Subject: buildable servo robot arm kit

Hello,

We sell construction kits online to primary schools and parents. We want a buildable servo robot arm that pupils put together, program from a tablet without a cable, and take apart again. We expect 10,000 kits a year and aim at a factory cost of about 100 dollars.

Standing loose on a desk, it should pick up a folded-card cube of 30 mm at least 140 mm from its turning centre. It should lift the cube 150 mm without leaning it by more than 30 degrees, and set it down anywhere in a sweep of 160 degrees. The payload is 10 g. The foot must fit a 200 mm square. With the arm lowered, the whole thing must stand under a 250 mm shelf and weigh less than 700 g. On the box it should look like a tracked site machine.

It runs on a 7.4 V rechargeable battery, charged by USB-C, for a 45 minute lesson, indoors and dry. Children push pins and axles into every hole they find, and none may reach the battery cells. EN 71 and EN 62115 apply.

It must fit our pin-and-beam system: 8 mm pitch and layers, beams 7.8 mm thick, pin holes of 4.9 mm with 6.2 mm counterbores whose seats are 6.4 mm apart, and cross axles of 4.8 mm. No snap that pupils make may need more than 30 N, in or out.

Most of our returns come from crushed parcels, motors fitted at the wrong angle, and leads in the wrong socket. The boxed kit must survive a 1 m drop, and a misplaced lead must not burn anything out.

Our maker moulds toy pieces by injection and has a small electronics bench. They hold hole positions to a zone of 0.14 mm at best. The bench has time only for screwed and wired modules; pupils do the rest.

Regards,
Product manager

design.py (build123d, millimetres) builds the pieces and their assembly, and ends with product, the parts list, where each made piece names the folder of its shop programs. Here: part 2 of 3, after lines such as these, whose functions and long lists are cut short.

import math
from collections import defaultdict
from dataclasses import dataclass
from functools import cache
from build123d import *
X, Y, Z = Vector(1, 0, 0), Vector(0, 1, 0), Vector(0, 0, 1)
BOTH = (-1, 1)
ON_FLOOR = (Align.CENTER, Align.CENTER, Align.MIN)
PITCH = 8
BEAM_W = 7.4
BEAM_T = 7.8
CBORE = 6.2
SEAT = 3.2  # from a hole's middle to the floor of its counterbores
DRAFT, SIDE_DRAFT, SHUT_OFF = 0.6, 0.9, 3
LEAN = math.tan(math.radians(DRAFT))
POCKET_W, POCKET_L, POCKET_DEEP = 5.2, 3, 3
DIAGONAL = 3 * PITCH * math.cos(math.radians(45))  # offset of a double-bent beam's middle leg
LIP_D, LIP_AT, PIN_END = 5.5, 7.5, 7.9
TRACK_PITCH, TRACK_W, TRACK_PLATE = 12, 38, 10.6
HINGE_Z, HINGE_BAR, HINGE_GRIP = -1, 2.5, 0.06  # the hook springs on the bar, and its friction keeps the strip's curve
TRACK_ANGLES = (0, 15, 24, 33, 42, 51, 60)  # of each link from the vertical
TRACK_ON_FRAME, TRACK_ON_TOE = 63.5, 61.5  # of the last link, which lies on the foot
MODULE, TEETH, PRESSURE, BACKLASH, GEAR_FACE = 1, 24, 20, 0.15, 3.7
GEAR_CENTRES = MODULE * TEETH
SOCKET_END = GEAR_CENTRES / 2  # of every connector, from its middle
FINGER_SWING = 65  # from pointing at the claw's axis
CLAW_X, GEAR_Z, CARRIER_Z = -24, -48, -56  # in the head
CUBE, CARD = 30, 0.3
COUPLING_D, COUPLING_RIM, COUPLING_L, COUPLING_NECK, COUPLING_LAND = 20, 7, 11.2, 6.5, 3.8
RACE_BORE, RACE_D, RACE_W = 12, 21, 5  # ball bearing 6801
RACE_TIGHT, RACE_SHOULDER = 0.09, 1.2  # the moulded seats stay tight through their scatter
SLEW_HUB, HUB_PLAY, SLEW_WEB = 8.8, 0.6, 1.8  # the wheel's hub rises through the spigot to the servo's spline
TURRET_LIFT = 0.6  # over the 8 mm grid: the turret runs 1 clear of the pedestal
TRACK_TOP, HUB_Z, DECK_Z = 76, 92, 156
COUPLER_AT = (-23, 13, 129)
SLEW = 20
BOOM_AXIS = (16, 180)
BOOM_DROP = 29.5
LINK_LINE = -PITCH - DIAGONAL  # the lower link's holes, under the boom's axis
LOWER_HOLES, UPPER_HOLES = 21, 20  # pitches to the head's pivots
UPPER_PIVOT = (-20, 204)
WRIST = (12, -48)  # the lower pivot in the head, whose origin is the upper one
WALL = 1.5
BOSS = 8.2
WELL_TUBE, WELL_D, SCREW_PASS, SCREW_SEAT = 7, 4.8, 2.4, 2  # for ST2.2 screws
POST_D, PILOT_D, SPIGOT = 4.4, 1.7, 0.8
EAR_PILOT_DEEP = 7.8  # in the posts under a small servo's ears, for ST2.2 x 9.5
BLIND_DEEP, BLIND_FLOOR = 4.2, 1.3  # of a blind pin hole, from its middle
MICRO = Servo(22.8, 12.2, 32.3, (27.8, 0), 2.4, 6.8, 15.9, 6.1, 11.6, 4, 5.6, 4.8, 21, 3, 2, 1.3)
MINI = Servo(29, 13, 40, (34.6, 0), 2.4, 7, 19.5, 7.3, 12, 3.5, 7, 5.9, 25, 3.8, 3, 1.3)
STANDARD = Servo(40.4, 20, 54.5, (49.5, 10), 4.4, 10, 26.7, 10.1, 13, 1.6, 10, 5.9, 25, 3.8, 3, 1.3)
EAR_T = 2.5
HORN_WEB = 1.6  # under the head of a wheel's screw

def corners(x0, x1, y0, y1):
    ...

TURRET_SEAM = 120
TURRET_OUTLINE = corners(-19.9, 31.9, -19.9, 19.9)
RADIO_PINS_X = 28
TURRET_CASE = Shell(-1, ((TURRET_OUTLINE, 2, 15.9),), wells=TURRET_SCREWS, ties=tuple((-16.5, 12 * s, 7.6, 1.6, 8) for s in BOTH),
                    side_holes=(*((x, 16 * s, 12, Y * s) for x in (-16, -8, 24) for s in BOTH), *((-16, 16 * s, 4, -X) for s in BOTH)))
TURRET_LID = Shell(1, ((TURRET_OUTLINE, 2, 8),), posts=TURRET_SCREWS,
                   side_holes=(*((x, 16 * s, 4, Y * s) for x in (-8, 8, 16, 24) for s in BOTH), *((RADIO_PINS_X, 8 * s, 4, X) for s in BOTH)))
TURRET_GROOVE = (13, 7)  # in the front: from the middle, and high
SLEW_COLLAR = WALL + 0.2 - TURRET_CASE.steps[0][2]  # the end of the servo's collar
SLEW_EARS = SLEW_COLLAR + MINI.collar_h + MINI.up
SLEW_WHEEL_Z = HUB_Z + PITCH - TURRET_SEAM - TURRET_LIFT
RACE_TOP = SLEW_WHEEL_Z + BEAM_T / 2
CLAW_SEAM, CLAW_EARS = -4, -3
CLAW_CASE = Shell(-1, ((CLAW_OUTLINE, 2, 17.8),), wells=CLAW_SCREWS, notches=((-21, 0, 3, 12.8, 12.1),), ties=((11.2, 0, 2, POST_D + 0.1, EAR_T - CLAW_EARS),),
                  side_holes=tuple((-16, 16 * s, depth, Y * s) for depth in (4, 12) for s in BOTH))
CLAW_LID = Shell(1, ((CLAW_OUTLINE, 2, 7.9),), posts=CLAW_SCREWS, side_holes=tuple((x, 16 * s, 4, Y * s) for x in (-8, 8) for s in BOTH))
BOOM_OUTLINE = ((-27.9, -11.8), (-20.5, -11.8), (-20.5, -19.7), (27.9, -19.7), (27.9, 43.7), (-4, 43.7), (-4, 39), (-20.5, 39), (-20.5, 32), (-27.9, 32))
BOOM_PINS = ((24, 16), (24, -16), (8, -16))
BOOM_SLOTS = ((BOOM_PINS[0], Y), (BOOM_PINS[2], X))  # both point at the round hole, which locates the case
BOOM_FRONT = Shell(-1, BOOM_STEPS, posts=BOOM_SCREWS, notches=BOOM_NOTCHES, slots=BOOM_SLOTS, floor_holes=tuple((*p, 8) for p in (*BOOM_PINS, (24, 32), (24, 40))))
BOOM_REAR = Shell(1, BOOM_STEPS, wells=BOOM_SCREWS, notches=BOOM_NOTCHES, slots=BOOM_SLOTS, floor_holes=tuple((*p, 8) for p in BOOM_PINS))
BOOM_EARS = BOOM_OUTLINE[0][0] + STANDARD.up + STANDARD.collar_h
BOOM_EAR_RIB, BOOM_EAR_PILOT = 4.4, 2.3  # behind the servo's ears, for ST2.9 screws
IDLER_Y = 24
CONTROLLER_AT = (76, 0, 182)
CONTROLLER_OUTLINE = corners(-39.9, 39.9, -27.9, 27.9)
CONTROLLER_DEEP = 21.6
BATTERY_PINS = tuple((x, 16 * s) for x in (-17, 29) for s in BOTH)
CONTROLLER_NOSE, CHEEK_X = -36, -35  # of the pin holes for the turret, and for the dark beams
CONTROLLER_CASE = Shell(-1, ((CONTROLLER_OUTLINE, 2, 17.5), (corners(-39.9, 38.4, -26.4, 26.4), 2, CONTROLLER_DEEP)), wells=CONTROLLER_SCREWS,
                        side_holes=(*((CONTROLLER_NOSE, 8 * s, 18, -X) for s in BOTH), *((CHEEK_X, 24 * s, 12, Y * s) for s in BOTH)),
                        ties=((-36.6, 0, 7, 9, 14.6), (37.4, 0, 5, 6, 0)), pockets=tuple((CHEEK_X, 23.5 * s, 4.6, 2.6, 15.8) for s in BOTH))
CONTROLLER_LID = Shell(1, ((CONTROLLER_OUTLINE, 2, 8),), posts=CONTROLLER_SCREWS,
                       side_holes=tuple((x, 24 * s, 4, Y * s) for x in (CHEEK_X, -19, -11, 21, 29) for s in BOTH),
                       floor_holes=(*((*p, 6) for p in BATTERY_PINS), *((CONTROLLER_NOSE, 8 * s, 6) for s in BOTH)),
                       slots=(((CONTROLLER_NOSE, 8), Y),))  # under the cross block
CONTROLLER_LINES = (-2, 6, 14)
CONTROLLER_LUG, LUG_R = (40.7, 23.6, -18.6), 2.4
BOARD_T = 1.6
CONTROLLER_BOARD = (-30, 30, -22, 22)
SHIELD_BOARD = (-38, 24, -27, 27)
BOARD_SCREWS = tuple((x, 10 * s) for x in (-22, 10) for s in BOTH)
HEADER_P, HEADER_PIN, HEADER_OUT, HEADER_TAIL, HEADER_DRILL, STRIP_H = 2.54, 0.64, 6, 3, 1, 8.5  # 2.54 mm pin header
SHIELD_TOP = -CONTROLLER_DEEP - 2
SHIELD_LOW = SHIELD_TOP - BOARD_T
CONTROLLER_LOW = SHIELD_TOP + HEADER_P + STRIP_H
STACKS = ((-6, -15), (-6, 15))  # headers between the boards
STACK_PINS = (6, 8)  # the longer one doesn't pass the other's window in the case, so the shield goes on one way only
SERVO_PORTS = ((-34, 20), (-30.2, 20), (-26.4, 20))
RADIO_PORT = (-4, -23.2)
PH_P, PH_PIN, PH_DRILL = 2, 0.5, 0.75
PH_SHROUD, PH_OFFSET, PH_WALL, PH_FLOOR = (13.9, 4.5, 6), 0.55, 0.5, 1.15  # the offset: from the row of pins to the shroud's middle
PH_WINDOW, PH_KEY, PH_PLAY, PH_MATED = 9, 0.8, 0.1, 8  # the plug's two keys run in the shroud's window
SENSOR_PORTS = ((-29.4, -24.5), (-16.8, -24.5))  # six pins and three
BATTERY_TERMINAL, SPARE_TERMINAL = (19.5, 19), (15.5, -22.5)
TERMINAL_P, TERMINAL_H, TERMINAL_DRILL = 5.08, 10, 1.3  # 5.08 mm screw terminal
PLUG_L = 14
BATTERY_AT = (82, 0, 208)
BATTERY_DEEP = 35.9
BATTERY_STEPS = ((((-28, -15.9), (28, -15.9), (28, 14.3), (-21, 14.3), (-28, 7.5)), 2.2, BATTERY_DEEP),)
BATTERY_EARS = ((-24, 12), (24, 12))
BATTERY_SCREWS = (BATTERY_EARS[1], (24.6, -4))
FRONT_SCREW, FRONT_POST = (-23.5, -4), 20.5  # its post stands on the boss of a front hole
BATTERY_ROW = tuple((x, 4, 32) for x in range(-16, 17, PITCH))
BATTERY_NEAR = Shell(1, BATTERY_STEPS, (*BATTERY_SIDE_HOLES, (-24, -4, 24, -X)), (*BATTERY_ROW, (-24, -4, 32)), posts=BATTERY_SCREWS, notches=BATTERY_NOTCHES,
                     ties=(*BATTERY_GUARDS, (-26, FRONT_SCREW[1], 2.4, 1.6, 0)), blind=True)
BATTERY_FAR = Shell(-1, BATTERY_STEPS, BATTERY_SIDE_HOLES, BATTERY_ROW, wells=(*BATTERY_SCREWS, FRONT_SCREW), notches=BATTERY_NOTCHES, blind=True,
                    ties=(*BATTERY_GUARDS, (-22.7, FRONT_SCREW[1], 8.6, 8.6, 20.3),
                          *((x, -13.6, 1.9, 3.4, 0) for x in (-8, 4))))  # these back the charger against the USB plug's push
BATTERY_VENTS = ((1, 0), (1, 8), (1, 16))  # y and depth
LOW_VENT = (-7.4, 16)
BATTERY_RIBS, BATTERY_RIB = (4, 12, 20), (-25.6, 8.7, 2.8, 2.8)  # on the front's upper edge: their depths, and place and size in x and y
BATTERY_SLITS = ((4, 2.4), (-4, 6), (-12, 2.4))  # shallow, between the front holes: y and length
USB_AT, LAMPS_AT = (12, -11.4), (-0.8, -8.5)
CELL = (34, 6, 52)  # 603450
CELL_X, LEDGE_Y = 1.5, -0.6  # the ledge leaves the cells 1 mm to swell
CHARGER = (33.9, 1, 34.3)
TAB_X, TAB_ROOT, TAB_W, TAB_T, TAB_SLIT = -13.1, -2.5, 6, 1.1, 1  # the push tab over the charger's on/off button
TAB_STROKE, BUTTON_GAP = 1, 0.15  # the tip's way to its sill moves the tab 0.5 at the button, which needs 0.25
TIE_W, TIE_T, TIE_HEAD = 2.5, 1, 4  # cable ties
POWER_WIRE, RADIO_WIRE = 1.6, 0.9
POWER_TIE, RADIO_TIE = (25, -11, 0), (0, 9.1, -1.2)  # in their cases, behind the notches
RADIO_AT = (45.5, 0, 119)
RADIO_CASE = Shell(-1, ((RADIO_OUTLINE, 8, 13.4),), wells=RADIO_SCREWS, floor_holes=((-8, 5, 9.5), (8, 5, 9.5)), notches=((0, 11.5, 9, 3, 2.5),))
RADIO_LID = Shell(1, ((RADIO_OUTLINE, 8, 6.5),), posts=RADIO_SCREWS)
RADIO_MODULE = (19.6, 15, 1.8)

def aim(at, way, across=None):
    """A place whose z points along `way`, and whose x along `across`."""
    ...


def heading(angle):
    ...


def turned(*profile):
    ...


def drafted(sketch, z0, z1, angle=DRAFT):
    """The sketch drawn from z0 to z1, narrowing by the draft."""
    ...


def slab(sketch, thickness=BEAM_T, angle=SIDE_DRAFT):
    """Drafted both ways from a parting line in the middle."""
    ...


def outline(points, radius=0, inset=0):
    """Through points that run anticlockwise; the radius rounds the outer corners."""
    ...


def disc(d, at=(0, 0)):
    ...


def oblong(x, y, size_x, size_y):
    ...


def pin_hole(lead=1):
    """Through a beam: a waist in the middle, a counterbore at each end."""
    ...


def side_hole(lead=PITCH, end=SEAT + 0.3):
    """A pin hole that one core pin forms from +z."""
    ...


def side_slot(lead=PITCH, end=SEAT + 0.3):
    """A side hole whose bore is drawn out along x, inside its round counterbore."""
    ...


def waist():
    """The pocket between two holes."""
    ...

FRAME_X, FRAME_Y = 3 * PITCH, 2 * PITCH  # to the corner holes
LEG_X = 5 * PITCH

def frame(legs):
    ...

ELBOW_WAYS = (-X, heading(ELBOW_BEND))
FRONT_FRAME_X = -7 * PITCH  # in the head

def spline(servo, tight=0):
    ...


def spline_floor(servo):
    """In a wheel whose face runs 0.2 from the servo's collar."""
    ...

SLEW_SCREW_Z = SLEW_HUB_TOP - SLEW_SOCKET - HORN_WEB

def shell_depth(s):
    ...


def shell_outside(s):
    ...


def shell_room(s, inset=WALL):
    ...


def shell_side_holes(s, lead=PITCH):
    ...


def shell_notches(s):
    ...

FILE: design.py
def shell_reliefs(s):
    """Grooves in the walls of a shallow shell, which clear the lips of the pins."""
    wide = LIP_D + 0.2 + 2 * LEAN * shell_depth(s)
    lips = [(Vector(x, y) - way * (SEAT + 0.4), (0.8, wide) if abs(way.X) else (wide, 0.8), depth + LIP_D / 2) for x, y, depth, way in s.side_holes]
    return [*(drafted(disc(wide - 0.2, (x, y)), 0, (depth - SEAT) * s.side) for x, y, depth in s.floor_holes),
            *(drafted(oblong(at.X, at.Y, *size), 0, min(depth, shell_depth(s) - 0.9) * s.side) for at, size, depth in lips)] if shell_depth(s) < 3 * PITCH else []


def shell_sinkings(s):
    """All that is sunk into the floor from outside."""
    out = (shell_depth(s) + 3) * s.side
    deep_posts = s.posts if shell_depth(s) > 2 * PITCH else ()
    slots, end = dict(s.slots), BLIND_DEEP if s.blind else SEAT + 0.1
    return [*(aim((x, y, depth * s.side), Z * s.side, slots.get((x, y))) * (side_slot if (x, y) in slots else side_hole)(end=end) for x, y, depth in s.floor_holes),
            *(drafted(disc(WELL_D + 2 * LEAN * abs(out), at), out, SCREW_SEAT * s.side) for at in s.wells),
            *(drafted(disc(WELL_D + 2 * LEAN * abs(out), at), out, 6.5 * s.side) for at in deep_posts),
            *(drafted(oblong(*size), out, depth * s.side) for *size, depth in s.pockets)]


def shell(s, *extras):
    """A drafted tray with bosses for its pin holes and screws; extras are its own ribs and posts."""
    floor, side = shell_depth(s), s.side
    deep = floor > 2 * PITCH
    with BuildPart() as inside:
        add(shell_room(s, WALL / 2))
    with BuildPart() as bosses:
        for x, y, depth, way in s.side_holes:
            middle, long, wide = Vector(x, y) + way * (PITCH / 2 - SEAT) / 2, PITCH / 2 + SEAT, BOSS + 2 * LEAN * (floor - depth)
            add(drafted(oblong(middle.X, middle.Y, *((long, wide) if abs(way.X) else (wide, long))), floor * side, (depth - BEAM_W / 2) * side))
        for *size, depth in s.ties:
            add(drafted(oblong(*size), floor * side, depth * side))
        for x, y, depth in s.floor_holes:
            add(drafted(disc(BOSS, (x, y)), floor * side, (depth - (BLIND_DEEP + BLIND_FLOOR if s.blind else SEAT)) * side))
    with BuildPart() as part:
        add(shell_outside(s))
        add([*shell_room(s), *shell_reliefs(s)], mode=Mode.SUBTRACT)
        add([*extras, *(boss & inside.part for boss in bosses.solids())])
        for at in (*s.wells, *s.posts * deep):
            add(drafted(disc(WELL_TUBE + 2 * LEAN * floor, at), (floor - WALL / 2) * side, 0))
        for at in s.posts:
            add(drafted(disc(POST_D + 0.1, at), (1 if deep else s.steps[0][2] - WALL / 2) * side, -SPIGOT * side))
        add([*shell_sinkings(s), *shell_notches(s), *(hole for hole, _ in shell_side_holes(s))], mode=Mode.SUBTRACT)
        for x, y in s.wells:
            with Locations((x, y, 0)):
                Cylinder(POST_D / 2 + 0.1, 2 * SPIGOT, mode=Mode.SUBTRACT)
                Cylinder(SCREW_PASS / 2, 4 * SCREW_SEAT, mode=Mode.SUBTRACT)
        for x, y in s.posts:
            with Locations((x, y, 0)):
                Cylinder(PILOT_D / 2, 2 * 5, mode=Mode.SUBTRACT)
    return part.part


def keyhole(servo, way):
    """Room for a servo's collar and its gear cover, which lies toward `way` in x."""
    with BuildSketch() as sketch:
        Circle(servo.collar / 2 + 0.15)
        with Locations((way * (servo.collar / 2 + 0.15 * servo.gear_cover), 0)):
            Circle(servo.gear_cover / 2 + 0.15)
    return sketch.sketch


def ear_places(servo, way):
    """Along a servo from its output; its longer end lies toward `way`."""
    return [way * (servo.length / 2 - servo.axis) + s * servo.ear_holes[0] / 2 for s in BOTH]


def ear_posts(s, servo, way, ears):
    """From a case's floor up to the ears of a servo that hangs in it."""
    size = servo.ear_holes[0] - servo.length - 0.6
    with BuildPart() as part:
        for x in ear_places(servo, way):
            add(drafted(oblong(x, 0, size, POST_D + 0.2), WALL / 2 - shell_depth(s), ears - EAR_T))
    return part.part


def ear_pilots(servo, way, ears):
    return [drafted(disc(PILOT_D + 0.05, (x, 0)), ears - EAR_T, ears - EAR_T - EAR_PILOT_DEEP) for x in ear_places(servo, way)]


def servo_window(s, servo, way):
    """In a lid: the servo's end stands out of it, with its lead."""
    top = shell_depth(s)
    return drafted(oblong(way * (servo.length / 2 - servo.axis), 0, servo.length + 0.9, servo.width + 0.9), top + 1, top - WALL - 0.1, SHUT_OFF)


def servo_lid(s, servo, way):
    with BuildPart() as part:
        add(shell(s))
        add(servo_window(s, servo, way), mode=Mode.SUBTRACT)
    return part.part


def make_turret_case():
    floor = -shell_depth(TURRET_CASE)
    seat, end = (RACE_BORE + RACE_TIGHT) / 2, RACE_TOP - RACE_W + 0.2
    with BuildPart() as ring:  # centres the servo's collar on the bearing
        add(drafted(disc(MINI.collar + 3.8), floor + WALL / 2, SLEW_COLLAR + 2))
        add(drafted(keyhole(MINI, 1), floor + WALL, SLEW_COLLAR + 3, -DRAFT), mode=Mode.SUBTRACT)
    with BuildPart() as part:
        add(shell(TURRET_CASE, ring.part, ear_posts(TURRET_CASE, MINI, 1, SLEW_EARS)))
        add(turned((0, end), (seat - 0.3, end), (seat, end + 1.5), (seat, RACE_TOP), (seat + RACE_SHOULDER, RACE_TOP), (seat + RACE_SHOULDER + 0.1, floor), (0, floor)))
        add([drafted(disc(SLEW_HUB + HUB_PLAY), end, floor + WALL, -DRAFT), *ear_pilots(MINI, 1, SLEW_EARS)], mode=Mode.SUBTRACT)
        add([drafted(oblong(TURRET_OUTLINE[0][0], TURRET_GROOVE[0] * s, 1.4, 1), floor, floor + TURRET_GROOVE[1]) for s in BOTH], mode=Mode.SUBTRACT)
    return part.part


def make_turret_lid():
    return servo_lid(TURRET_LID, MINI, 1)


def make_claw_case():
    floor = -shell_depth(CLAW_CASE)
    with BuildPart() as part:
        add(shell(CLAW_CASE))
        add(ear_posts(CLAW_CASE, MICRO, -1, CLAW_EARS))
        add([drafted(disc(PITCH + 0.6), floor + WALL, floor), *ear_pilots(MICRO, -1, CLAW_EARS)], mode=Mode.SUBTRACT)
    return part.part


def make_claw_lid():
    return servo_lid(CLAW_LID, MICRO, -1)


def boom_seam_holes():
    """Half of each lies in either shell: the servo's collar on the near side, the idler's pin on the far side."""
    with BuildPart() as collar:
        extrude(Plane((BOOM_OUTLINE[0][0] - 1, 0, 0), x_dir=Y, z_dir=X) * keyhole(STANDARD, 1), amount=WALL + 1.4)
    return [collar.part, aim((IDLER_Y, 0, 0), X) * pin_hole()]


def boom_ear_screws(s):
    """Where the heads of this shell's two screws bear on the servo's ears."""
    return [aim((BOOM_EARS - EAR_T, y, STANDARD.ear_holes[1] / 2 * s.side), -X) for y in ear_places(STANDARD, 1)]


def boom_ear_holes(s):
    """The way of a screw's head through the wall, and its pilot hole in the rib behind the ear."""
    deep, out = EAR_T + BOOM_EAR_RIB + 0.3, BOOM_EARS - BOOM_OUTLINE[0][0]
    hole = turned((0, -deep), (BOOM_EAR_PILOT / 2 - 0.02, -deep), (BOOM_EAR_PILOT / 2 + 0.05, -0.3), (CBORE / 2, -0.3), (CBORE / 2 + out * LEAN, out), (0, out))
    return [place * hole for place in boom_ear_screws(s)]


def boom_shell(s):
    ribs = [*((BOOM_EARS + BOOM_EAR_RIB / 2 - 0.03, y, BOOM_EAR_RIB, wide) for y, wide in ((34.4, 7.8), (-14.6, 8.6))),
            (IDLER_Y - SEAT + 0.8, 0, 1.6, BOSS), (IDLER_Y + 2.4, 0, 2, BOSS)]  # for the idler's pin
    with BuildPart() as part:
        add(shell(s, *[drafted(oblong(*rib), (shell_depth(s) - 1) * s.side, 0) for rib in ribs]))
        add([*boom_seam_holes(), *boom_ear_holes(s)], mode=Mode.SUBTRACT)
    return part.part


def make_boom_case_front():
    with BuildPart() as part:
        add(boom_shell(BOOM_FRONT))
        with Locations((-9, 33, -shell_depth(BOOM_FRONT))):
            Box(5, 4, 2 * WALL, mode=Mode.SUBTRACT)  # the oblong window
    return part.part


def make_boom_case_rear():
    return boom_shell(BOOM_REAR)


def controller_lines(depth):
    return [drafted(oblong(x, CONTROLLER_OUTLINE[2][1] * s, 0.8, 0.9), depth, 0) for x in CONTROLLER_LINES for s in BOTH]


def make_controller_case():
    floor = -CONTROLLER_DEEP
    posts = [drafted(disc(POST_D + 0.8, at), floor + WALL / 2, z) for at in BOARD_SCREWS for z in (SHIELD_TOP, CONTROLLER_LOW)]
    with BuildPart() as part:
        add(shell(CONTROLLER_CASE, *posts))
        with Locations(*[(x, y, (SHIELD_TOP + CONTROLLER_LOW) / 2) for x, y in BOARD_SCREWS]):
            add(slab(disc(PILOT_D - 0.1), CONTROLLER_LOW - SHIELD_TOP, -SIDE_DRAFT), mode=Mode.SUBTRACT)
        for at, pins in zip(STACKS, STACK_PINS):
            with Locations((*at, floor)):
                Box(pins * HEADER_P + 1, HEADER_P + 1, WALL, align=ON_FLOOR, mode=Mode.SUBTRACT)
        with BuildSketch(*[Plane.XZ.offset(CONTROLLER_LUG[1] * s) for s in BOTH]):
            with Locations(CONTROLLER_LUG[::2]):
                Circle(LUG_R)
                Rectangle(3, 2 * LUG_R, align=(Align.MAX, Align.CENTER))
        extrude(amount=WALL, both=True)
        add(controller_lines(-CONTROLLER_CASE.steps[0][2]), mode=Mode.SUBTRACT)
    return part.part


def make_controller_lid():
    top = shell_depth(CONTROLLER_LID)
    with BuildPart() as part:
        add(shell(CONTROLLER_LID))
        add([drafted(disc(BEAM_W, (x, y)), top - 1, depth + BEAM_T / 2) for x, y, depth in CONTROLLER_LID.floor_holes])
        add([*shell_sinkings(CONTROLLER_LID), *controller_lines(top)], mode=Mode.SUBTRACT)
    return part.part


def battery_vents(s, lead=1):
    return [Pos(BATTERY_STEPS[0][0][0][0] + WALL + 0.5, y, z * s.side) * Box(WALL + 0.5 + lead, 1.4, 6, align=(Align.MAX, Align.CENTER, Align.CENTER), mode=Mode.PRIVATE)
            for y, z in (*BATTERY_VENTS, *[LOW_VENT] * (s.side > 0))]


def battery_slits(s, lead=1):
    return [Pos(BATTERY_STEPS[0][0][0][0] + 0.9, y, 3.5 * PITCH * s.side) * Box(0.9 + lead, long, 0.9, align=(Align.MAX, Align.CENTER, Align.CENTER), mode=Mode.PRIVATE)
            for y, long in BATTERY_SLITS]


def battery_pockets(s):
    pocket = drafted(waist(), BATTERY_DEEP * s.side, (BATTERY_DEEP - POCKET_DEEP) * s.side)
    return [Pos(x + PITCH / 2, y) * pocket for x, y, _ in BATTERY_ROW[:-1]]


def battery_ear_hole(s):
    return aim((*BATTERY_EARS[0], (BATTERY_DEEP - BEAM_T / 2) * s.side), Z * s.side) * side_hole(end=BEAM_T / 2)


def battery_shell(s):
    face, side = BATTERY_DEEP * s.side, s.side
    ear = BATTERY_DEEP - BEAM_T
    with BuildPart() as part:
        add(shell(s, drafted(oblong(0, LEDGE_Y - 0.75, 24, WALL), face - side, 14 * side),  # the cells' ledge
                  drafted(disc(PITCH, BATTERY_EARS[0]), ear * side, face),
                  drafted(disc(PITCH - 0.4, BATTERY_EARS[0]), face - side, (ear - WALL) * side) & shell_room(s, WALL / 2)[0],
                  *[drafted(disc(BOSS + 0.8, at), 0, face - 0.1 * side).cut(*shell_room(s, WALL / 2)) for at in BATTERY_SCREWS]))
        add([drafted(oblong(*BATTERY_RIB), (z - 1) * side, (z + 1) * side).cut(*shell_room(s, WALL / 2)) for z in BATTERY_RIBS])
        add([battery_ear_hole(s), *battery_vents(s), *battery_slits(s)], mode=Mode.SUBTRACT)
        with Locations((0, BATTERY_ROW[0][1], face)):
            Box(5 * PITCH + 1, BEAM_W, 0.8, mode=Mode.SUBTRACT)  # the sunk panel round the row of holes
        add(battery_pockets(s), mode=Mode.SUBTRACT)
    return part.part


def tab_window():
    """Through the box's bottom wall, under the push tab's tip."""
    with BuildPart() as part:
        with Locations((TAB_X, BATTERY_STEPS[0][0][0][1], BATTERY_DEEP - TAB_T)):
            Box(TAB_W + 2 * TAB_SLIT, 4 * WALL, TAB_STROKE, align=(Align.CENTER, Align.CENTER, Align.MAX))
    return part.part


def make_battery_case_near():
    with BuildPart() as part:
        add(battery_shell(BATTERY_NEAR))
        add(drafted(disc(POST_D + 0.5, FRONT_SCREW), FRONT_POST, -SPIGOT, 0.55))
        add(drafted(disc(PILOT_D + 0.05, FRONT_SCREW), -SPIGOT, FRONT_POST - PITCH), mode=Mode.SUBTRACT)
        add(tab_window(), mode=Mode.SUBTRACT)
        with Locations((TAB_X, TAB_ROOT, BATTERY_DEEP - TAB_T)):
            Box(TAB_W + 2 * TAB_SLIT, 2 * PITCH, TAB_STROKE, align=(Align.CENTER, Align.MAX, Align.MAX), mode=Mode.SUBTRACT)
            with GridLocations(TAB_W + TAB_SLIT, 0, 2, 1):
                Box(TAB_SLIT, 2 * PITCH, WALL, align=(Align.CENTER, Align.MAX, Align.MIN), mode=Mode.SUBTRACT)
        with BuildSketch(Plane.XY.offset(BATTERY_DEEP)):
            with Locations(USB_AT):
                SlotOverall(9.4, 3.6)  # USB-C receptacle
            with Locations(LAMPS_AT):
                with GridLocations(4.2, 0, 4, 1):
                    Rectangle(2.4, 1.1)
        extrude(amount=-WALL, mode=Mode.SUBTRACT)
        with BuildSketch(Plane.XY.offset(BATTERY_DEEP)):
            with Locations((-20.4, -12.5), (20.4, -12.5)):
                Rectangle(1, 6)
        extrude(amount=-0.4, mode=Mode.SUBTRACT)
    return part.part


def make_battery_case_far():
    return battery_shell(BATTERY_FAR)


def make_radio_case():
    return shell(RADIO_CASE)


def make_radio_lid():
    return shell(RADIO_LID)


# ---------------------------------------------------------------- boards

def on_board(x, y):
    """From the controller case to a board, which lies face down in it."""
    return x, -y


def pin_row(at, pins, along, pitch=HEADER_P):
    return [on_board(*tuple(Vector(at) + along * pitch * (n - (pins - 1) / 2))[:2]) for n in range(pins)]


def board(size, rows, others=()):
    """rows: of the pin headers; others: (row, drill)."""
    with BuildPart() as part:
        extrude(outline(corners(*size), 2), amount=BOARD_T)
        with Locations(*[on_board(*at) for at in BOARD_SCREWS]):
            Cylinder(SCREW_PASS / 2, 2 * BOARD_T, mode=Mode.SUBTRACT)
        with Locations(*[at for row in rows for at in row]):
            Cylinder(HEADER_DRILL / 2, 2 * BOARD_T, mode=Mode.SUBTRACT)
        for row, drill in others:
            with Locations(*row):
                Cylinder(drill / 2, 2 * BOARD_T, mode=Mode.SUBTRACT)
    return part.part


def stack_rows():
    return [pin_row(at, pins, X) for at, pins in zip(STACKS, STACK_PINS)]


def make_controller_board():
    return board(CONTROLLER_BOARD, stack_rows())


def make_servo_shield():
    rows = [*stack_rows(), pin_row(SENSOR_PORTS[0], 6, X), pin_row(SENSOR_PORTS[1], 3, X), *(pin_row(at, 3, Y) for at in SERVO_PORTS)]
    return board(SHIELD_BOARD, rows, [(pin_row(BATTERY_TERMINAL, 2, Y, TERMINAL_P), TERMINAL_DRILL), (pin_row(SPARE_TERMINAL, 3, X, TERMINAL_P), TERMINAL_DRILL),
                                      (pin_row(RADIO_PORT, 6, X, PH_P), PH_DRILL)])


# ---------------------------------------------------------------- bought parts

def make_cube():
    with BuildPart() as part:
        Box(CUBE, CUBE, CUBE, align=ON_FLOOR)
        fillet(part.edges().filter_by(Axis.Z), 1)
        with BuildSketch(Plane.XY.offset(CARD)):
            RectangleRounded(CUBE - 2 * CARD, CUBE - 2 * CARD, 1 - CARD)
        extrude(amount=CUBE - 2 * CARD, mode=Mode.SUBTRACT)
        with Locations((0, CUBE / 2 - 2 * CARD, CUBE)):
            Box(CUBE - 4, CARD, 4 * CARD, mode=Mode.SUBTRACT)  # the gap at its tucked-in flap
    return part.part


def servo_case(s):
    middle = s.axis - s.length / 2
    with BuildPart() as part:
        with Locations((middle, 0, (s.up - s.down) / 2)):
            Box(s.length, s.width, s.up + s.down)
        fillet(part.edges().filter_by(Axis.Z), s.width * 0.05)
        for z in (s.up - 0.14 * (s.up + s.down), 0.25 * s.up - 0.75 * s.down):  # seams between lid, middle and floor
            with BuildSketch(Plane.XY.offset(z)):
                with Locations((middle, 0)):
                    Rectangle(s.length + 1, s.width + 1)
                    Rectangle(s.length - 0.5, s.width - 0.5, mode=Mode.SUBTRACT)
            extrude(amount=0.25, mode=Mode.SUBTRACT)
        with BuildSketch():
            with Locations((middle, 0)):
                RectangleRounded(s.ears, s.width, s.width * 0.08)
                with GridLocations(*s.ear_holes, 2, 2 if s.ear_holes[1] else 1):
                    Circle(s.ear_hole / 2, mode=Mode.SUBTRACT)
        extrude(amount=EAR_T)
        with Locations((0, 0, s.up)):
            Cylinder(s.collar / 2, s.collar_h, align=ON_FLOOR)
            with Locations((-s.collar / 2 - 0.15 * s.gear_cover, 0, 0)):
                Cylinder(s.gear_cover / 2, s.collar_h, align=ON_FLOOR)
        with Locations((0, 0, s.up + s.collar_h)):
            Hole(s.spline / 2 + 0.2, 2)
        with Locations((s.axis, 0, 4 - s.down)):
            Box(3, 3 * s.wire + 0.6, s.wire + 0.6, mode=Mode.SUBTRACT)  # where the lead comes out
    return part.part


def spline_top(s):
    return s.up + s.collar_h + s.spline_h


def servo_output(s):
    with BuildPart() as part:
        with Locations((0, 0, s.up + s.collar_h - 2)):
            Cylinder(s.spline / 2 + 0.1, 2, align=ON_FLOOR)
        extrude(Plane.XY.offset(s.up + s.collar_h) * spline(s), amount=s.spline_h)
        with Locations((0, 0, spline_top(s))):
            Hole(s.screw / 2, s.spline_h + 1.3)
    return part.part


def make_micro_servo():
    return servo_case(MICRO)


def make_micro_servo_output():
    return servo_output(MICRO)


def make_slew_servo():
    return servo_case(MINI)


def make_slew_servo_output():
    return servo_output(MINI)


def make_boom_servo():
    return servo_case(STANDARD)


def make_boom_servo_output():
    return servo_output(STANDARD)


def pan_screw(d, length, head, high, point):
    with BuildPart() as part:
        add(turned((0, -length), (point[0] / 2, -length), (d / 2, point[1] - length), (d / 2, 0), (head / 2, 0), (head / 2, high / 2), (head / 3, high), (0, high)))
        with Locations((0, 0, high)):
            Box(d, d / 4, high, mode=Mode.SUBTRACT)
            Box(d / 4, d, high, mode=Mode.SUBTRACT)
    return part.part

def make_case_screw():
    return pan_screw(2.2, 6.5, 4.2, 1.8, (0.4, 1.8))


def make_ear_screw():
    return pan_screw(2.2, 9.5, 4.2, 1.8, (0.4, 1.8))


def make_boom_ear_screw():
    return pan_screw(2.9, 9.5, 5.5, 2.4, (0.6, 2.3))


def make_wheel_screw():  # ISO 7045, set with thread lock
    return pan_screw(3, 6, 5.6, 2.4, (2.3, 0.35))


def make_bearing_inner():
    return turned((RACE_BORE / 2, 0), (7.45, 0), (7.45, RACE_W), (RACE_BORE / 2, RACE_W))


def make_bearing_outer():  # with its balls and shields
    r = RACE_D / 2
    return turned((7.7, 0), (r - 0.3, 0), (r, 0.3), (r, RACE_W - 0.3), (r - 0.3, RACE_W), (7.7, RACE_W))


def header(pins):
    """Its row lies along x, and its bar stands on z = 0."""
    with BuildPart() as part:
        Box(pins * HEADER_P, HEADER_P, HEADER_P, align=ON_FLOOR)
        with Locations((0, 0, -HEADER_TAIL)):
            with GridLocations(HEADER_P, 0, pins, 1):
                Box(HEADER_PIN, HEADER_PIN, HEADER_TAIL + HEADER_P + HEADER_OUT, align=ON_FLOOR)
    return part.part


def socket_strip(pins, high, tails=False):
    """Its openings look up, at z = high."""
    with BuildPart() as part:
        Box(pins * HEADER_P, HEADER_P, high, align=ON_FLOOR)
        with GridLocations(HEADER_P, 0, pins, 1):
            with Locations((0, 0, high - HEADER_OUT - 0.5)):
                Box(HEADER_PIN - 0.02, HEADER_PIN - 0.02, HEADER_OUT + 0.5, align=ON_FLOOR, mode=Mode.SUBTRACT)
            if tails:
                with Locations((0, 0, -HEADER_TAIL)):
                    Box(0.6, 0.6, HEADER_TAIL, align=ON_FLOOR)
    return part.part


def make_header_3():
    return header(3)


def make_header_6():
    return header(6)


def make_header_8():
    return header(8)


def make_socket_6():
    return socket_strip(6, STRIP_H, tails=True)


def make_socket_8():
    return socket_strip(8, STRIP_H, tails=True)


def make_servo_plug():
    return socket_strip(3, PLUG_L)


def make_radio_socket():
    """It stands on z = 0 with its row along x and its window toward -y; its tails are clipped to the pin headers' length."""
    length, width, high = PH_SHROUD
    with BuildPart() as part:
        with Locations((0, PH_OFFSET, 0)):
            Box(*PH_SHROUD, align=ON_FLOOR)
        with BuildSketch(Plane.XY.offset(PH_FLOOR)):
            with Locations((0, PH_OFFSET)):
                Rectangle(length - 2 * PH_WALL, width - 2 * PH_WALL)
                Rectangle(PH_WINDOW, width, align=(Align.CENTER, Align.MAX))
        extrude(amount=high, mode=Mode.SUBTRACT)
        with Locations((0, 0, -HEADER_TAIL)):
            with GridLocations(PH_P, 0, 6, 1):
                Box(PH_PIN, PH_PIN, HEADER_TAIL + high - PH_WALL, align=ON_FLOOR)
    return part.part


def make_radio_plug():
    """About its socket's origin, pushed home."""
    length, width, high = PH_SHROUD
    with BuildPart() as part:
        with BuildSketch(Plane.XY.offset(PH_FLOOR)):
            with Locations((0, PH_OFFSET)):
                Rectangle(length - 2 * PH_WALL - PH_PLAY, width - 2 * PH_WALL - PH_PLAY)
                with GridLocations(PH_WINDOW - PH_KEY - PH_PLAY, 0, 2, 1):
                    Rectangle(PH_KEY, width / 2, align=(Align.CENTER, Align.MAX))
        extrude(amount=PH_MATED - PH_FLOOR)
        with Locations((0, PH_OFFSET, PH_MATED)):
            Box(length - PH_PLAY, width, 1, align=(Align.CENTER, Align.CENTER, Align.MAX))  # the rim to pull it by
        with GridLocations(PH_P, 0, 6, 1):
            Box(PH_PIN - 0.02, PH_PIN - 0.02, high, align=ON_FLOOR, mode=Mode.SUBTRACT)
    return part.part


def terminal(poles):
    """It stands on z = 0 with its row along x; the wires enter from +y."""
    with BuildPart() as part:
        with BuildSketch(Plane.YZ):
            Polygon((-3.6, 0), (4, 0), (4, 6.4), (2.6, TERMINAL_H), (-3.2, TERMINAL_H), (-3.6, 6.4), align=None)
        extrude(amount=poles * TERMINAL_P / 2, both=True)
        with GridLocations(TERMINAL_P, 0, poles, 1):
            with Locations((0, 2, 3.8)):
                Box(3, 6, 3.4, mode=Mode.SUBTRACT)
            with Locations((0, 0, TERMINAL_H)):
                Cylinder(1.9, 3.6, mode=Mode.SUBTRACT)
                Box(3.6, 0.6, 5, mode=Mode.SUBTRACT)
            with Locations((0, 0, -HEADER_TAIL)):
                Cylinder(0.5, HEADER_TAIL, align=ON_FLOOR)
    return part.part


def make_terminal_2():
    return terminal(2)


def make_terminal_3():
    return terminal(3)


def make_lead_coupler():
    """The claw lead's plug in the shroud of its extension."""
    with BuildPart() as part:
        Box(3 * HEADER_P, HEADER_P, 2 * PLUG_L)
        with Locations((0, 0, -PLUG_L / 4)):
            Box(3 * HEADER_P + 2.4, HEADER_P + 1.6, 1.3 * PLUG_L)
    return part.part


def make_cell():
    with BuildPart() as part:
        Box(*CELL, align=(Align.CENTER, Align.MIN, Align.CENTER))
        fillet(part.edges().filter_by(Axis.Z), CELL[1] * 0.3)
    return part.part


def make_charger():
    """Origin at the middle of its USB-C receptacle's mouth."""
    with BuildPart() as part:
        with BuildSketch():
            SlotOverall(8.9, 3.2)
        extrude(amount=-7.4)
        with BuildSketch():
            SlotOverall(8.3, 2.6)
        extrude(amount=-6.2, mode=Mode.SUBTRACT)
        with Locations((5.4, -1.5, -WALL)):
            Box(*CHARGER, align=(Align.MAX,) * 3)
        with Locations((-8, -1.5, -14), (-17, -1.5, -14)):
            Box(6, 3, 6, align=(Align.CENTER, Align.MIN, Align.CENTER))  # coil and protection chip
        with Locations((LAMPS_AT[0] - USB_AT[0], -1.5, -3)):
            with GridLocations(4.2, 0, 4, 1):
                Box(2.4, 5, 1.6, align=(Align.CENTER, Align.MIN, Align.CENTER))
        with Locations((TAB_X - USB_AT[0], 0.2, -2.7)):  # the on/off button, on a set-back edge
            Box(TAB_W + 2 * TAB_SLIT, PITCH, 2, align=ON_FLOOR, mode=Mode.SUBTRACT)
            Box(4.5, 3.4, 3, align=(Align.CENTER, Align.CENTER, Align.MAX))
            Cylinder(1, 2.7 - TAB_T - BUTTON_GAP, align=ON_FLOOR)
    return part.part


def cable_tie(wires, d):
    """Drawn tight round a flat lead that runs along z."""
    with BuildPart() as part:
        with BuildSketch():
            SlotOverall(wires * d + 2 * TIE_T, d + 2 * TIE_T)
            with Locations((wires * d / 2 + TIE_HEAD / 2, 0)):
                Rectangle(TIE_HEAD - 0.4, TIE_HEAD)
            SlotOverall(wires * d, d, mode=Mode.SUBTRACT)
        extrude(amount=TIE_W / 2, both=True)
    return part.part


def make_power_tie():
    return cable_tie(2, POWER_WIRE)


def make_radio_tie():
    return cable_tie(6, RADIO_WIRE)


def make_radio_module():
    with BuildPart() as part:
        Box(*RADIO_MODULE[:2], 0.8, align=ON_FLOOR)
        Box(6, 6, RADIO_MODULE[2], align=ON_FLOOR)
    return part.part


# ---------------------------------------------------------------- building instructions

PUSH = PITCH + 1  # takes a piece clear of its pins
places, bodies, joins, order = defaultdict(list), defaultdict(list, base=[]), [], []


def join(copy, others, kind="snap"):
    joins.extend([copy, other, kind] for other in others)


class Stage:
    """Pieces that are put together aside. Places and moves are given in `frame`; a move leads from a piece's place outward."""

    def __init__(self, name, frame, body):
        self.name, self.frame, self.body, self.steps = name, frame, body, []

    def point(self, *at):
        return [round(v, 3) for v in (self.frame * Pos(*at)).position]

    def way(self, way):
        return [round(v, 5) for v in Plane(self.frame).from_local_coords(way) - self.frame.position]

    def copy(self, piece, place, body=None):
        places[piece].append(self.frame * place)
        bodies[body or self.body].append(f"{piece}-{len(places[piece])}")
        return bodies[body or self.body][-1]

    def step(self, copies, *moves):
        self.steps.append({"put": list(copies)})
        if len(moves) == 1:
            self.steps[-1].update({"from": self.way(moves[0].normalized()), "travel": round(moves[0].length, 1)})
        elif moves:
            self.steps[-1].update({"path": [self.way(move) for move in moves]})

    def put(self, piece, place, *moves, on=(), kind="snap", body=None):
        copy = self.copy(piece, place, body)
        self.step([copy], *moves)
        join(copy, on, kind)
        return copy

    def several(self, piece, spots, move, into=None, kind="snap", body=None):
        """Like pieces in one step, all joined to one copy, or each to its own."""
        copies = [self.copy(piece, place, body) for place in spots]
        self.step(copies, move)
        for copy, host in zip(copies, into if isinstance(into, list) else [into] * len(copies)):
            join(copy, [host] if host else [], kind)
        return copies

    def pins(self, points, way, into, piece="Friction pin", body=None, slit=None):
        """slit: the way of the pins' slits; laid along a slot, it leaves the lips their full catch."""
        return self.several(piece, [aim(point, way, slit) for point in points], way * PUSH, into, body=body)

    def fit(self, stage, *moves):
        order.append({"group": stage.name, "steps": stage.steps})
        self.step(["@" + stage.name], *moves)

    def screws(self, s):
        """Close a case whose frame this is, from the side of shell s."""
        way = Z * s.side
        self.several("Case screw", [aim(Vector(at) + way * SCREW_SEAT, way) for at in s.wells], way * (shell_depth(s) + PITCH))

    def servo(self, piece, at, way, across, tooth, output_body):
        """Its output points along `way`, with a tooth of the spline toward `tooth`."""
        case, output = self.copy(piece, aim(at, way, across)), self.copy(piece + " output", aim(at, way, tooth), output_body)
        self.step([case, output], Z * 3 * PITCH)
        return case, output

    def ear_screws(self, servo, way, ears):
        self.several("Ear screw", [Pos(x, 0, ears) for x in ear_places(servo, way)], Z * 4 * PITCH)


def rising(angle):
    """In the turret: to the rear and up."""
    return X * math.cos(math.radians(angle)) + Z * math.sin(math.radians(angle))


def four_bar():
    """The head's upper pivot and its tilt, from the lengths of the two links."""
    lower = Vector(BOOM_AXIS[0], 0, BOOM_AXIS[1]) - rising(BOOM_DROP) * (DIAGONAL + LOWER_HOLES * PITCH) + rising(BOOM_DROP + 90) * LINK_LINE
    span, head, link = Vector(UPPER_PIVOT[0], 0, UPPER_PIVOT[1]) - lower, math.hypot(*WRIST), UPPER_HOLES * PITCH
    angle = math.degrees(math.atan2(span.Z, span.X) + math.acos((span.length**2 + head**2 - link**2) / (2 * span.length * head)))
    return lower + rising(angle) * head, angle - math.degrees(math.atan2(-WRIST[1], -WRIST[0]))


HEAD_AT, HEAD_TILT = four_bar()
BASE = Pos(0, 0, (BEAM_T - PITCH) / 2)
TURRET = BASE * Pos(0, 0, TURRET_LIFT) * Rot(0, 0, SLEW)
BOOM = TURRET * aim((BOOM_AXIS[0], 0, BOOM_AXIS[1]), -Y, rising(BOOM_DROP))
UPPER = TURRET * aim((UPPER_PIVOT[0], 0, UPPER_PIVOT[1]), -Y, Vector(UPPER_PIVOT[0], 0, UPPER_PIVOT[1]) - HEAD_AT)
HEAD = TURRET * aim(HEAD_AT, rising(HEAD_TILT + 90), rising(HEAD_TILT))
SUN_TURN = (180 / TEETH - FINGER_SWING) % (360 / TEETH)  # in mesh with the fingers' gears
SUN = Rot(0, 0, SUN_TURN)
SIDE = {-1: "near", 1: "far"}
FINGERS = {"front finger": 180, "near finger": -60, "far finger": 60}  # where each lies from the claw's axis


def build_track(bearing):
    """A strip that hangs from the pedestal and sweeps out onto the foot; gives it and its top link."""
    strip = Stage(f"track {bearing}", BASE * Rot(0, 0, bearing), "base")
    hinge, links = Vector(4 * PITCH + HINGE_Z, 0, TRACK_TOP + TRACK_PITCH / 2), []
    for angle in (*TRACK_ANGLES, TRACK_ON_TOE if bearing % 180 else TRACK_ON_FRAME):
        down, out = rising(angle - 90), rising(angle)
        links.append((aim(hinge + down * TRACK_PITCH / 2 - out * HINGE_Z, out, down), out))
        hinge += down * TRACK_PITCH
    link = strip.put("Track link", links[-1][0])
    for place, out in links[-2::-1]:
        link = strip.put("Track link", place, out * PUSH, on=[link])
    return strip, link


def build_toe(s):
    """Two dark beams and their corner blocks, with a sprocket on each; gives it and the blocks."""
    toe = Stage(f"{SIDE[s]} toe", BASE * Rot(0, 0, 90 - 90 * s) * Pos(0, 0, PITCH / 2), "base")
    beams = [toe.put("Dark beam 7", aim((PITCH, 7 * PITCH, 0), X, Y))]
    spacer = toe.pins([(PITCH / 2, 7 * PITCH, 0)], -X, beams[0], "Grey long pin")
    beams.append(toe.put("Dark beam 7", aim((-PITCH, 7 * PITCH, 0), X, Y), -X * (PUSH + PITCH), on=spacer))
    blocks = [toe.put("Corner block", Location((2 * PITCH * n, 4 * PITCH, 0), (0, 0, 45 - 45 * n)), X * n * PUSH, on=[beam]) for n, beam in zip((1, -1), beams)]
    pins = toe.pins([(4 * PITCH * n, 4 * PITCH, PITCH / 2) for n in (1, -1)], Z, blocks, "Long pin")
    toe.several("Sprocket", [Pos(4 * PITCH * n, 5 * PITCH, PITCH) for n in (1, -1)], Z * (PUSH + PITCH), pins, "press")
    return toe, blocks


def build_base(unit, wheel):
    """Pedestal and foot, built round the slewing unit's wheel."""
    base = Stage("base", BASE, "base")
    base.fit(unit)
    frames, legs, blocks = [], [], []
    for s in BOTH:
        pins = base.pins([(12 * s, FRAME_Y * n, HUB_Z + PITCH) for n in BOTH], X * s, wheel, slit=Y)
        frames.append(base.put("Frame 5x7", aim((2 * PITCH * s, 0, TRACK_TOP), X, Z), X * s * PUSH, on=pins))
    pins = base.pins([(2 * PITCH * s, 0, HUB_Z + PITCH / 2) for s in BOTH], -Z, frames)
    base.put("Grey beam 5", Pos(0, 0, HUB_Z), -Z * PUSH, X * 6 * PITCH, on=pins)
    for s, frame in zip(BOTH, frames):
        pins = base.pins([(20 * s, FRAME_Y * n, z) for n in BOTH for z in (52, 68)], X * s, frame)
        legs.append(base.put("Leg frame", aim((3 * PITCH * s, 0, LEG_X + PITCH / 2), X, Z), X * s * PUSH, on=pins))
        pins = base.pins([(3 * PITCH * s, PITCH * n, TRACK_TOP - PITCH / 2) for n in BOTH], Z, legs[-1])
        blocks.append(base.put("Cross block", aim((3 * PITCH * s, 0, TRACK_TOP), Z, Y), Z * PUSH, X * s * 3 * PITCH, on=pins))
    rails, sills = {}, {}
    for s in BOTH:
        pins = base.pins([(2 * PITCH * n, 20 * s, HUB_Z) for n in BOTH], Y * s, frames)
        base.put("Grey beam 5", aim((0, 3 * PITCH * s, HUB_Z), Y, X), Y * s * PUSH, on=pins)
        pins = base.pins([(3 * PITCH * n, 20 * s, TRACK_TOP) for n in BOTH], Y * s, legs)
        rails[s] = base.put("Dark beam 7", aim((0, 3 * PITCH * s, TRACK_TOP), Y, X), Y * s * PUSH, on=pins)
    feet = []
    for s in BOTH:
        pins = base.pins([(3 * PITCH * n, 20 * s, PITCH / 2) for n in BOTH], Y * s, legs)
        for n, foot in zip(BOTH, feet):
            pins += base.pins([(k * PITCH * n, 20 * s, PITCH / 2) for k in (5, 7)], Y * s, foot)
        sills[s] = base.put("White beam 15", aim((0, 3 * PITCH * s, PITCH / 2), Y, X), Y * s * PUSH, on=pins)
        for n in BOTH if not feet else ():
            pins = base.pins([(k * PITCH * n, 20 * s, PITCH / 2) for k in (5, 7)], -Y * s, sills[s])
            feet.append(base.put("Frame 5x7", Pos(7 * PITCH * n, 0, PITCH / 2), -Y * s * PUSH, on=pins))
    for s, block in zip(BOTH, blocks):
        toe, corner_blocks = build_toe(s)
        base.fit(toe, Y * s * PUSH)
        join(sills[s], corner_blocks)
        pins = base.pins([(PITCH * n, 28 * s, TRACK_TOP) for n in BOTH], Y * s, rails[s])
        for bearing, holders in ((90 * s, pins), (90 - 90 * s, [block])):
            strip, top = build_track(bearing)
            base.fit(strip, heading(bearing) * PUSH)
            join(top, holders)
    return base


def build_slew_unit():
    unit = Stage("slewing unit", TURRET * Pos(0, 0, TURRET_SEAM), "turret")
    case = unit.put("Turret case", Pos())
    _, output = unit.servo("Slew servo", (0, 0, SLEW_EARS), -Z, -X, heading(-SLEW), "base")
    unit.ear_screws(MINI, 1, SLEW_EARS)
    lid = unit.put("Turret lid", Pos(), Z * 3 * PITCH)
    unit.screws(TURRET_CASE)
    inner, outer = (unit.copy(f"Slew bearing {ring}", Pos(0, 0, RACE_TOP - RACE_W), body) for ring, body in (("inner", "turret"), ("outer", "base")))
    unit.step([inner, outer], -Z * PUSH)
    join(inner, [case], "press")
    place = Location((0, 0, SLEW_WHEEL_Z), (0, 0, -SLEW))
    wheel = unit.put("Slew wheel", place, -Z * 2 * PITCH, on=[output, outer], kind="press", body="base")
    unit.put("Slew screw", place * aim((0, 0, SLEW_SCREW_Z), -Z), -Z * 2 * PITCH, body="base")
    return unit, case, lid, wheel


def build_boom_unit():
    """The boom's servo in its case, between two frames; gives it, the frames, the pins for the controller and the wheels."""
    unit = Stage("boom unit", TURRET * aim((BOOM_AXIS[0], 0, BOOM_AXIS[1]), X, Y), "turret")
    shells = {-1: unit.put("Boom case front", Pos())}
    crank = rising(BOOM_DROP).Z * Y + rising(BOOM_DROP).X * Z
    _, output = unit.servo("Boom servo", (BOOM_EARS, 0, 0), -X, -Y, crank, "boom")
    pivot = unit.put("Smooth pin", aim((IDLER_Y + PITCH / 2, 0, 0), X), Z * 2 * PITCH, body="far boom")  # runs in the seam
    shells[1] = unit.put("Boom case rear", Pos(), Z * 2 * PITCH)
    unit.screws(BOOM_REAR)
    unit.several("Boom ear screw", [*boom_ear_screws(BOOM_FRONT), *boom_ear_screws(BOOM_REAR)], -X * 3 * PITCH)
    frames, through = {}, []
    for s in BOTH:
        spots = [aim((*at, 12 * s), Z * s, dict(BOOM_SLOTS).get(at)) for at in BOOM_PINS[:2 if s > 0 else 3]]
        pins = unit.several("Friction pin", spots, Z * s * PUSH, shells[s])
        if s > 0:
            through = unit.pins([(*BOOM_PINS[2], 12)], Z, shells[s], "Long pin")
        frames[s] = unit.put("Frame 5x7", Pos(0, 0, 2 * PITCH * s), Z * s * (PUSH + PITCH), on=pins)
    join(frames[1], through, "press")
    through += unit.pins([(-PITCH, -FRAME_Y, 20)], Z, frames[1])
    place = {s: aim((4 * PITCH * s, 0, 0), X * s, crank) for s in BOTH}
    wheels = {-1: unit.put("Boom wheel", place[-1], -X * PUSH, on=[output], kind="press", body="boom")}
    unit.put("Boom screw", place[-1] * Pos(0, 0, spline_floor(STANDARD) + HORN_WEB), -X * 12, body="boom")
    wheels[1] = unit.put("Idler wheel", place[1], X * PUSH, on=[pivot], body="far boom")
    return unit, frames, through, wheels


def build_boards():
    """The controller's board with its sockets, and the shield with its headers, both face down, the shield under the controller's case."""
    frame = TURRET * Pos(CONTROLLER_AT)
    brain, shield = Stage("controller board", frame, "turret"), Stage("shield", frame, "turret")
    board = brain.put("Controller board", aim((0, 0, CONTROLLER_LOW + BOARD_T), -Z))
    sockets = [brain.put(piece, aim((*at, CONTROLLER_LOW), -Z), -Z * PUSH, on=[board], kind="solder") for piece, at in zip(("Stack socket", "Stack socket 8"), STACKS)]
    board = shield.put("Servo shield", aim((0, 0, SHIELD_TOP), -Z))
    for at, pins, socket in zip(STACKS, STACK_PINS, sockets):
        join(shield.put(f"Header {pins}", Pos(*at, SHIELD_TOP), Z * PUSH, on=[board], kind="solder"), [socket], "press")
    ports = shield.several("Header 3", [aim((*at, SHIELD_LOW), -Z, Y) for at in SERVO_PORTS], -Z * PUSH, board, "solder")
    ports += shield.several("Radio socket", [aim((*RADIO_PORT, SHIELD_LOW), -Z)], -Z * PUSH, board, "solder")
    for piece, at, row in (("Header 6", SENSOR_PORTS[0], X), ("Header 3", SENSOR_PORTS[1], X), ("Battery terminal", BATTERY_TERMINAL, Y), ("Spare terminal", SPARE_TERMINAL, X)):
        shield.put(piece, aim((*at, SHIELD_LOW), -Z, row), -Z * PUSH, on=[board], kind="solder")
    return brain, shield, ports


def build_battery():
    box = Stage("battery", TURRET * aim(BATTERY_AT, -Y, X), "turret")
    near = box.put("Battery case near", Pos())
    box.put("Charger", Pos(*USB_AT, BATTERY_DEEP), -Z * 40, on=[near], kind="glue")
    cell = box.put("Cell", Pos(CELL_X, LEDGE_Y), -Z * 30, on=[near], kind="glue")
    box.put("Cell", Pos(CELL_X, LEDGE_Y + CELL[1]), -Z * 55, on=[cell], kind="glue")
    box.put("Power lead tie", aim(POWER_TIE, X), -Z * 2 * PITCH)
    far = box.put("Battery case far", Pos(), -Z * 30)
    box.screws(BATTERY_FAR)
    return box, {-1: near, 1: far}


def build_controller():
    """With the battery on its back; gives it, its case and the cross block that hangs it on the turret."""
    unit = Stage("controller", TURRET * Pos(CONTROLLER_AT), "turret")
    brain, shield, ports = build_boards()
    case = unit.put("Controller case", Pos())
    unit.fit(brain, Z * 25)
    unit.several("Case screw", [Pos(*at, CONTROLLER_LOW + BOARD_T) for at in BOARD_SCREWS], Z * 20)
    lid = unit.put("Controller lid", Pos(), Z * PUSH)
    unit.screws(CONTROLLER_CASE)
    unit.fit(shield, -Z * 12)
    unit.several("Case screw", [aim((*at, SHIELD_LOW), -Z) for at in BOARD_SCREWS], -Z * 12)
    unit.several("Servo plug", [Pos(*at, SHIELD_LOW - HEADER_P - PLUG_L) * Rot(0, 0, 90) for at in SERVO_PORTS], -Z * PUSH, ports[:3], "press")
    unit.put("Radio plug", aim((*RADIO_PORT, SHIELD_LOW), -Z), -Z * PUSH, on=ports[3:], kind="press")
    for s in BOTH:
        pins = unit.pins([(CHEEK_X, 28 * s, z) for z in (-12, 4)], Y * s, [case, lid], "Smooth pin")
        unit.put("Dark beam 3", aim((CHEEK_X, 4 * PITCH * s, -4), Y, Z), Y * s * PUSH, on=pins)
    pins = unit.pins([(CONTROLLER_NOSE, PITCH * s, 10) for s in BOTH], Z, lid, slit=Y)
    block = unit.put("Cross block", aim((CONTROLLER_NOSE, 0, 14), Z, Y), Z * PUSH, on=pins)
    pins = unit.pins([(*at, 10) for at in BATTERY_PINS], Z, lid)
    battery, shells = build_battery()
    unit.fit(battery, Z * PUSH)
    for pin, (_, y) in zip(pins, BATTERY_PINS):
        join(pin, [shells[1 if y > 0 else -1]])
    return unit, case, block


def build_radio():
    radio = Stage("radio", TURRET * aim(RADIO_AT, X, Y), "turret")
    lid = radio.put("Radio lid", Pos())
    radio.put("Radio module", aim((0, 0, shell_depth(RADIO_LID) - WALL), -Z), -Z * PUSH, on=[lid], kind="glue")
    radio.put("Radio lead tie", aim(RADIO_TIE, Y, X), -Z * PUSH)
    case = radio.put("Radio case", Pos(), -Z * PUSH)
    radio.screws(RADIO_CASE)
    return radio, case


def build_turret(turret, case, lid):
    """On the slewing unit's case; gives the turret's front frame and the boom's wheels."""
    posts, deck = (-PITCH, 3 * PITCH), None
    for s in BOTH:
        pins = [pin for z, host in ((108, case), (124, lid), (DECK_Z, deck)) if host for pin in turret.pins([(x, 20 * s, z) for x in posts], Y * s, host)]
        side = turret.put("Frame 5x7", aim((PITCH, 3 * PITCH * s, DECK_Z - FRAME_X), Y, Z), Y * s * PUSH, on=pins)
        if not deck:
            pins = turret.pins([(x, 20 * s, DECK_Z) for x in posts], -Y * s, side)
            deck = turret.put("Frame 5x7", Pos(PITCH, 0, DECK_Z), -Y * s * PUSH, on=pins)
    pins = turret.pins([(RADIO_PINS_X + PITCH / 2, PITCH * s, 124) for s in BOTH], X, lid)
    radio, radio_case = build_radio()
    turret.fit(radio, X * PUSH)
    join(radio_case, pins)
    unit, frames, through, wheels = build_boom_unit()
    for s in BOTH:
        join(frames[s], turret.pins([(BOOM_AXIS[0] + 2 * PITCH * s, FRAME_Y * n, DECK_Z + PITCH / 2) for n in BOTH], Z, deck))
    turret.fit(unit, Z * PUSH)
    controller, controller_case, block = build_controller()
    turret.fit(controller, X * PUSH)
    join(controller_case, through)
    join(frames[1], [block])
    turret.put("Lead coupler", aim(COUPLER_AT, Z, Y), -X * PUSH)
    return frames[-1], wheels


def build_upper_link():
    """Gives the link, its brackets and the pins of its front end."""
    link = Stage("upper link", UPPER, "upper link")
    hole = lambda k, z: (-k * PITCH, 0, z)
    block = link.put("Cross block", aim(hole(2, 0), Y, X))
    pivots = {}
    for s in BOTH:
        root = link.put("White beam 9", Pos(hole(4, PITCH * s)), Z * s * PUSH, on=[block])
        pins = link.pins([hole(k, 12 * s) for k in (6, 8)], Z * s, root)
        arm = link.put("White beam 15", Pos(hole(UPPER_HOLES - 7, 2 * PITCH * s)), Z * s * PUSH, on=pins)
        pivots[-s] = link.pins([hole(UPPER_HOLES, 20 * s)], Z * s, arm, "Smooth pin")
    level = UPPER.inverse() * TURRET * Pos(0, 0, UPPER_PIVOT[1])
    axle = link.put("Axle 5", level * aim((UPPER_PIVOT[0], 0, 0), Y), Z * 5 * PITCH, body="turret")
    brackets = [link.put("Link bracket", level * Pos(0, FRAME_Y * s), -Z * s * PUSH, on=[axle], kind="press", body="turret") for s in BOTH]
    return link, brackets, pivots


def build_claw_unit():
    unit = Stage("claw unit", HEAD * Pos(CLAW_X, 0, CLAW_SEAM), "head")
    unit.put("Claw case", Pos())
    _, output = unit.servo("Micro servo", (0, 0, CLAW_EARS), -Z, X, heading(SUN_TURN), "sun")
    unit.ear_screws(MICRO, -1, CLAW_EARS)
    lid = unit.put("Claw lid", Pos(), Z * 2 * PITCH)
    unit.screws(CLAW_CASE)
    coupling = unit.put("Coupling", Pos(0, 0, CLAW_EARS - spline_top(MICRO) + MICRO.spline_h - 0.3 - COUPLING_NECK) * SUN, -Z * PUSH, on=[output], kind="press", body="sun")
    return unit, lid, coupling


def finger_place(bearing):
    """On a finger's axis, level with the carrier; x is the way the finger points."""
    return Location(heading(bearing) * GEAR_CENTRES, (0, 0, bearing + 180 + FINGER_SWING))


def build_finger(name, bearing):
    finger = Stage(name, HEAD * Pos(CLAW_X, 0, CARRIER_Z) * finger_place(bearing) * aim((0, 0, -2 * PITCH), -Y, -Z), name)
    elbow = finger.put("Finger elbow", Pos())
    way, long = ELBOW_WAYS[1], 4 if bearing == 180 else 3
    finger.put("Finger tip", aim(way * SOCKET_END, Z, way), way * PUSH, on=[elbow], kind="press")
    return finger, finger.put(f"Axle {long}", aim(-X * (long + 1) * PITCH / 2, X), -X * PUSH, on=[elbow], kind="press")


def build_claw():
    """Gives the claw, the sun's axle, and what ties it to the head: stay, bearing block and two eye connectors."""
    claw = Stage("claw", HEAD * Pos(CLAW_X, 0, CARRIER_Z), "head")
    centre, tails, gear_z = claw.put("Triple connector", Rot(0, 0, 180)), [], GEAR_Z - CARRIER_Z
    for name, bearing in FINGERS.items():
        way = heading(bearing)
        stub = claw.put("Axle 2", aim(way * SOCKET_END, way), way * PUSH, on=[centre], kind="press")
        end = claw.put("Bearing block" if bearing == 180 else "Triple connector", Pos(way * GEAR_CENTRES), way * PUSH, on=[stub], kind="press")
        if bearing == 180:
            block = end
        else:
            tails.append(claw.put("Eye connector", aim(way * GEAR_CENTRES + X * SOCKET_END, X, Y), X * PUSH, on=[end], kind="press"))
        finger, axle = build_finger(name, bearing)
        claw.fit(finger, -Z * (PUSH + 2 * PITCH))
        claw.put("Gear", Pos(0, 0, gear_z) * finger_place(bearing), Z * (PUSH + PITCH), on=[axle], kind="press", body=name)
    sun = Pos(0, 0, gear_z) * SUN
    gear = claw.put("Gear", sun, Z * PUSH, body="sun")
    axle = claw.put("Axle 4", sun * Pos(0, 0, PITCH / 2), Z * (PUSH + PITCH), on=[gear], kind="press", body="sun")
    stay = claw.put("Claw stay", Pos(0, 0, gear_z + PITCH), Z * (PUSH + PITCH))
    return claw, axle, stay, block, tails


def build_head_front(stay, block, sides):
    front = Stage("head front", HEAD * Pos(FRONT_FRAME_X, 0, -5 * PITCH), "head")
    frame = front.put("Frame 5x7", aim((0, 0, 0), X, Y))
    pins = front.pins([(-PITCH / 2, PITCH * s, FRAME_Y) for s in BOTH], -X, frame)
    tee = front.put("T beam", aim((-PITCH, 0, FRAME_Y), X, Y), -X * PUSH, on=pins)
    join(stay, front.pins([(-PITCH / 2, 0, 0)], X, tee))
    for s in BOTH:
        join(sides[s], front.pins([(PITCH / 2, FRAME_X * s, FRAME_Y)], X, frame))
    join(block, front.several("Tan axle pin", [aim((PITCH / 2, PITCH * s, -FRAME_Y), -X) for s in BOTH], X * PUSH, frame), "press")
    return front


def build_wrist():
    """Two L beams under the hanger, which carry the lower pivots and the claw's tail; gives it, the hanger and the pivot pins."""
    wrist = Stage("wrist", HEAD * Pos(WRIST[0], 0, WRIST[1]), "head")
    ells = {1: wrist.put("L beam 2x4", aim((0, PITCH, PITCH), -Y, X))}
    pins = wrist.pins([(-n * PITCH, PITCH / 2, PITCH) for n in (0, 1)], -Y, ells[1], "Long pin")
    hanger = wrist.put("Hanger", Pos(-WRIST[0], 0, 2 * PITCH), -Y * (PUSH + 2 * PITCH), on=pins, kind="press")
    tie = wrist.put("Grey axle 3", aim((0, 0, -2 * PITCH), Y), -Y * PUSH, on=[ells[1]], kind="press")
    pins += wrist.pins([(0, PITCH / 2, -PITCH)], -Y, ells[1], "Long pin")
    wrist.put("T beam", aim((0, 0, -PITCH), Y, Z), -Y * (PUSH + PITCH), on=pins[-1:], kind="press")
    ells[-1] = wrist.put("L beam 2x4", aim((0, -PITCH, PITCH), -Y, X), -Y * PUSH, on=pins)
    join(ells[-1], [tie], "press")
    return wrist, hanger, {s: wrist.pins([(0, 12 * s, 0)], Y * s, ells[s], "Smooth pin") for s in BOTH}


def build_head_rear(sides):
    rear = Stage("head rear", HEAD * Pos(PITCH, 0, -2 * FRAME_Y), "head")
    beam = rear.put("White beam 7", aim((0, 0, 0), X, Y))
    wrist, hanger, pivots = build_wrist()
    join(hanger, rear.pins([(-PITCH / 2, PITCH * s, 0) for s in BOTH], -X, beam))
    rear.fit(wrist, -X * PUSH)
    for s in BOTH:
        pin = rear.pins([(PITCH / 2, FRAME_X * s, 0)], X, beam)
        post = rear.put("Grey beam 5", aim((PITCH, FRAME_X * s, FRAME_Y), X, Z), X * PUSH, on=pin)
        rear.put("Cross block", aim((0, FRAME_X * s, FRAME_Y), Y, Z), -X * PUSH, on=[post, sides[s]])
    return rear, pivots
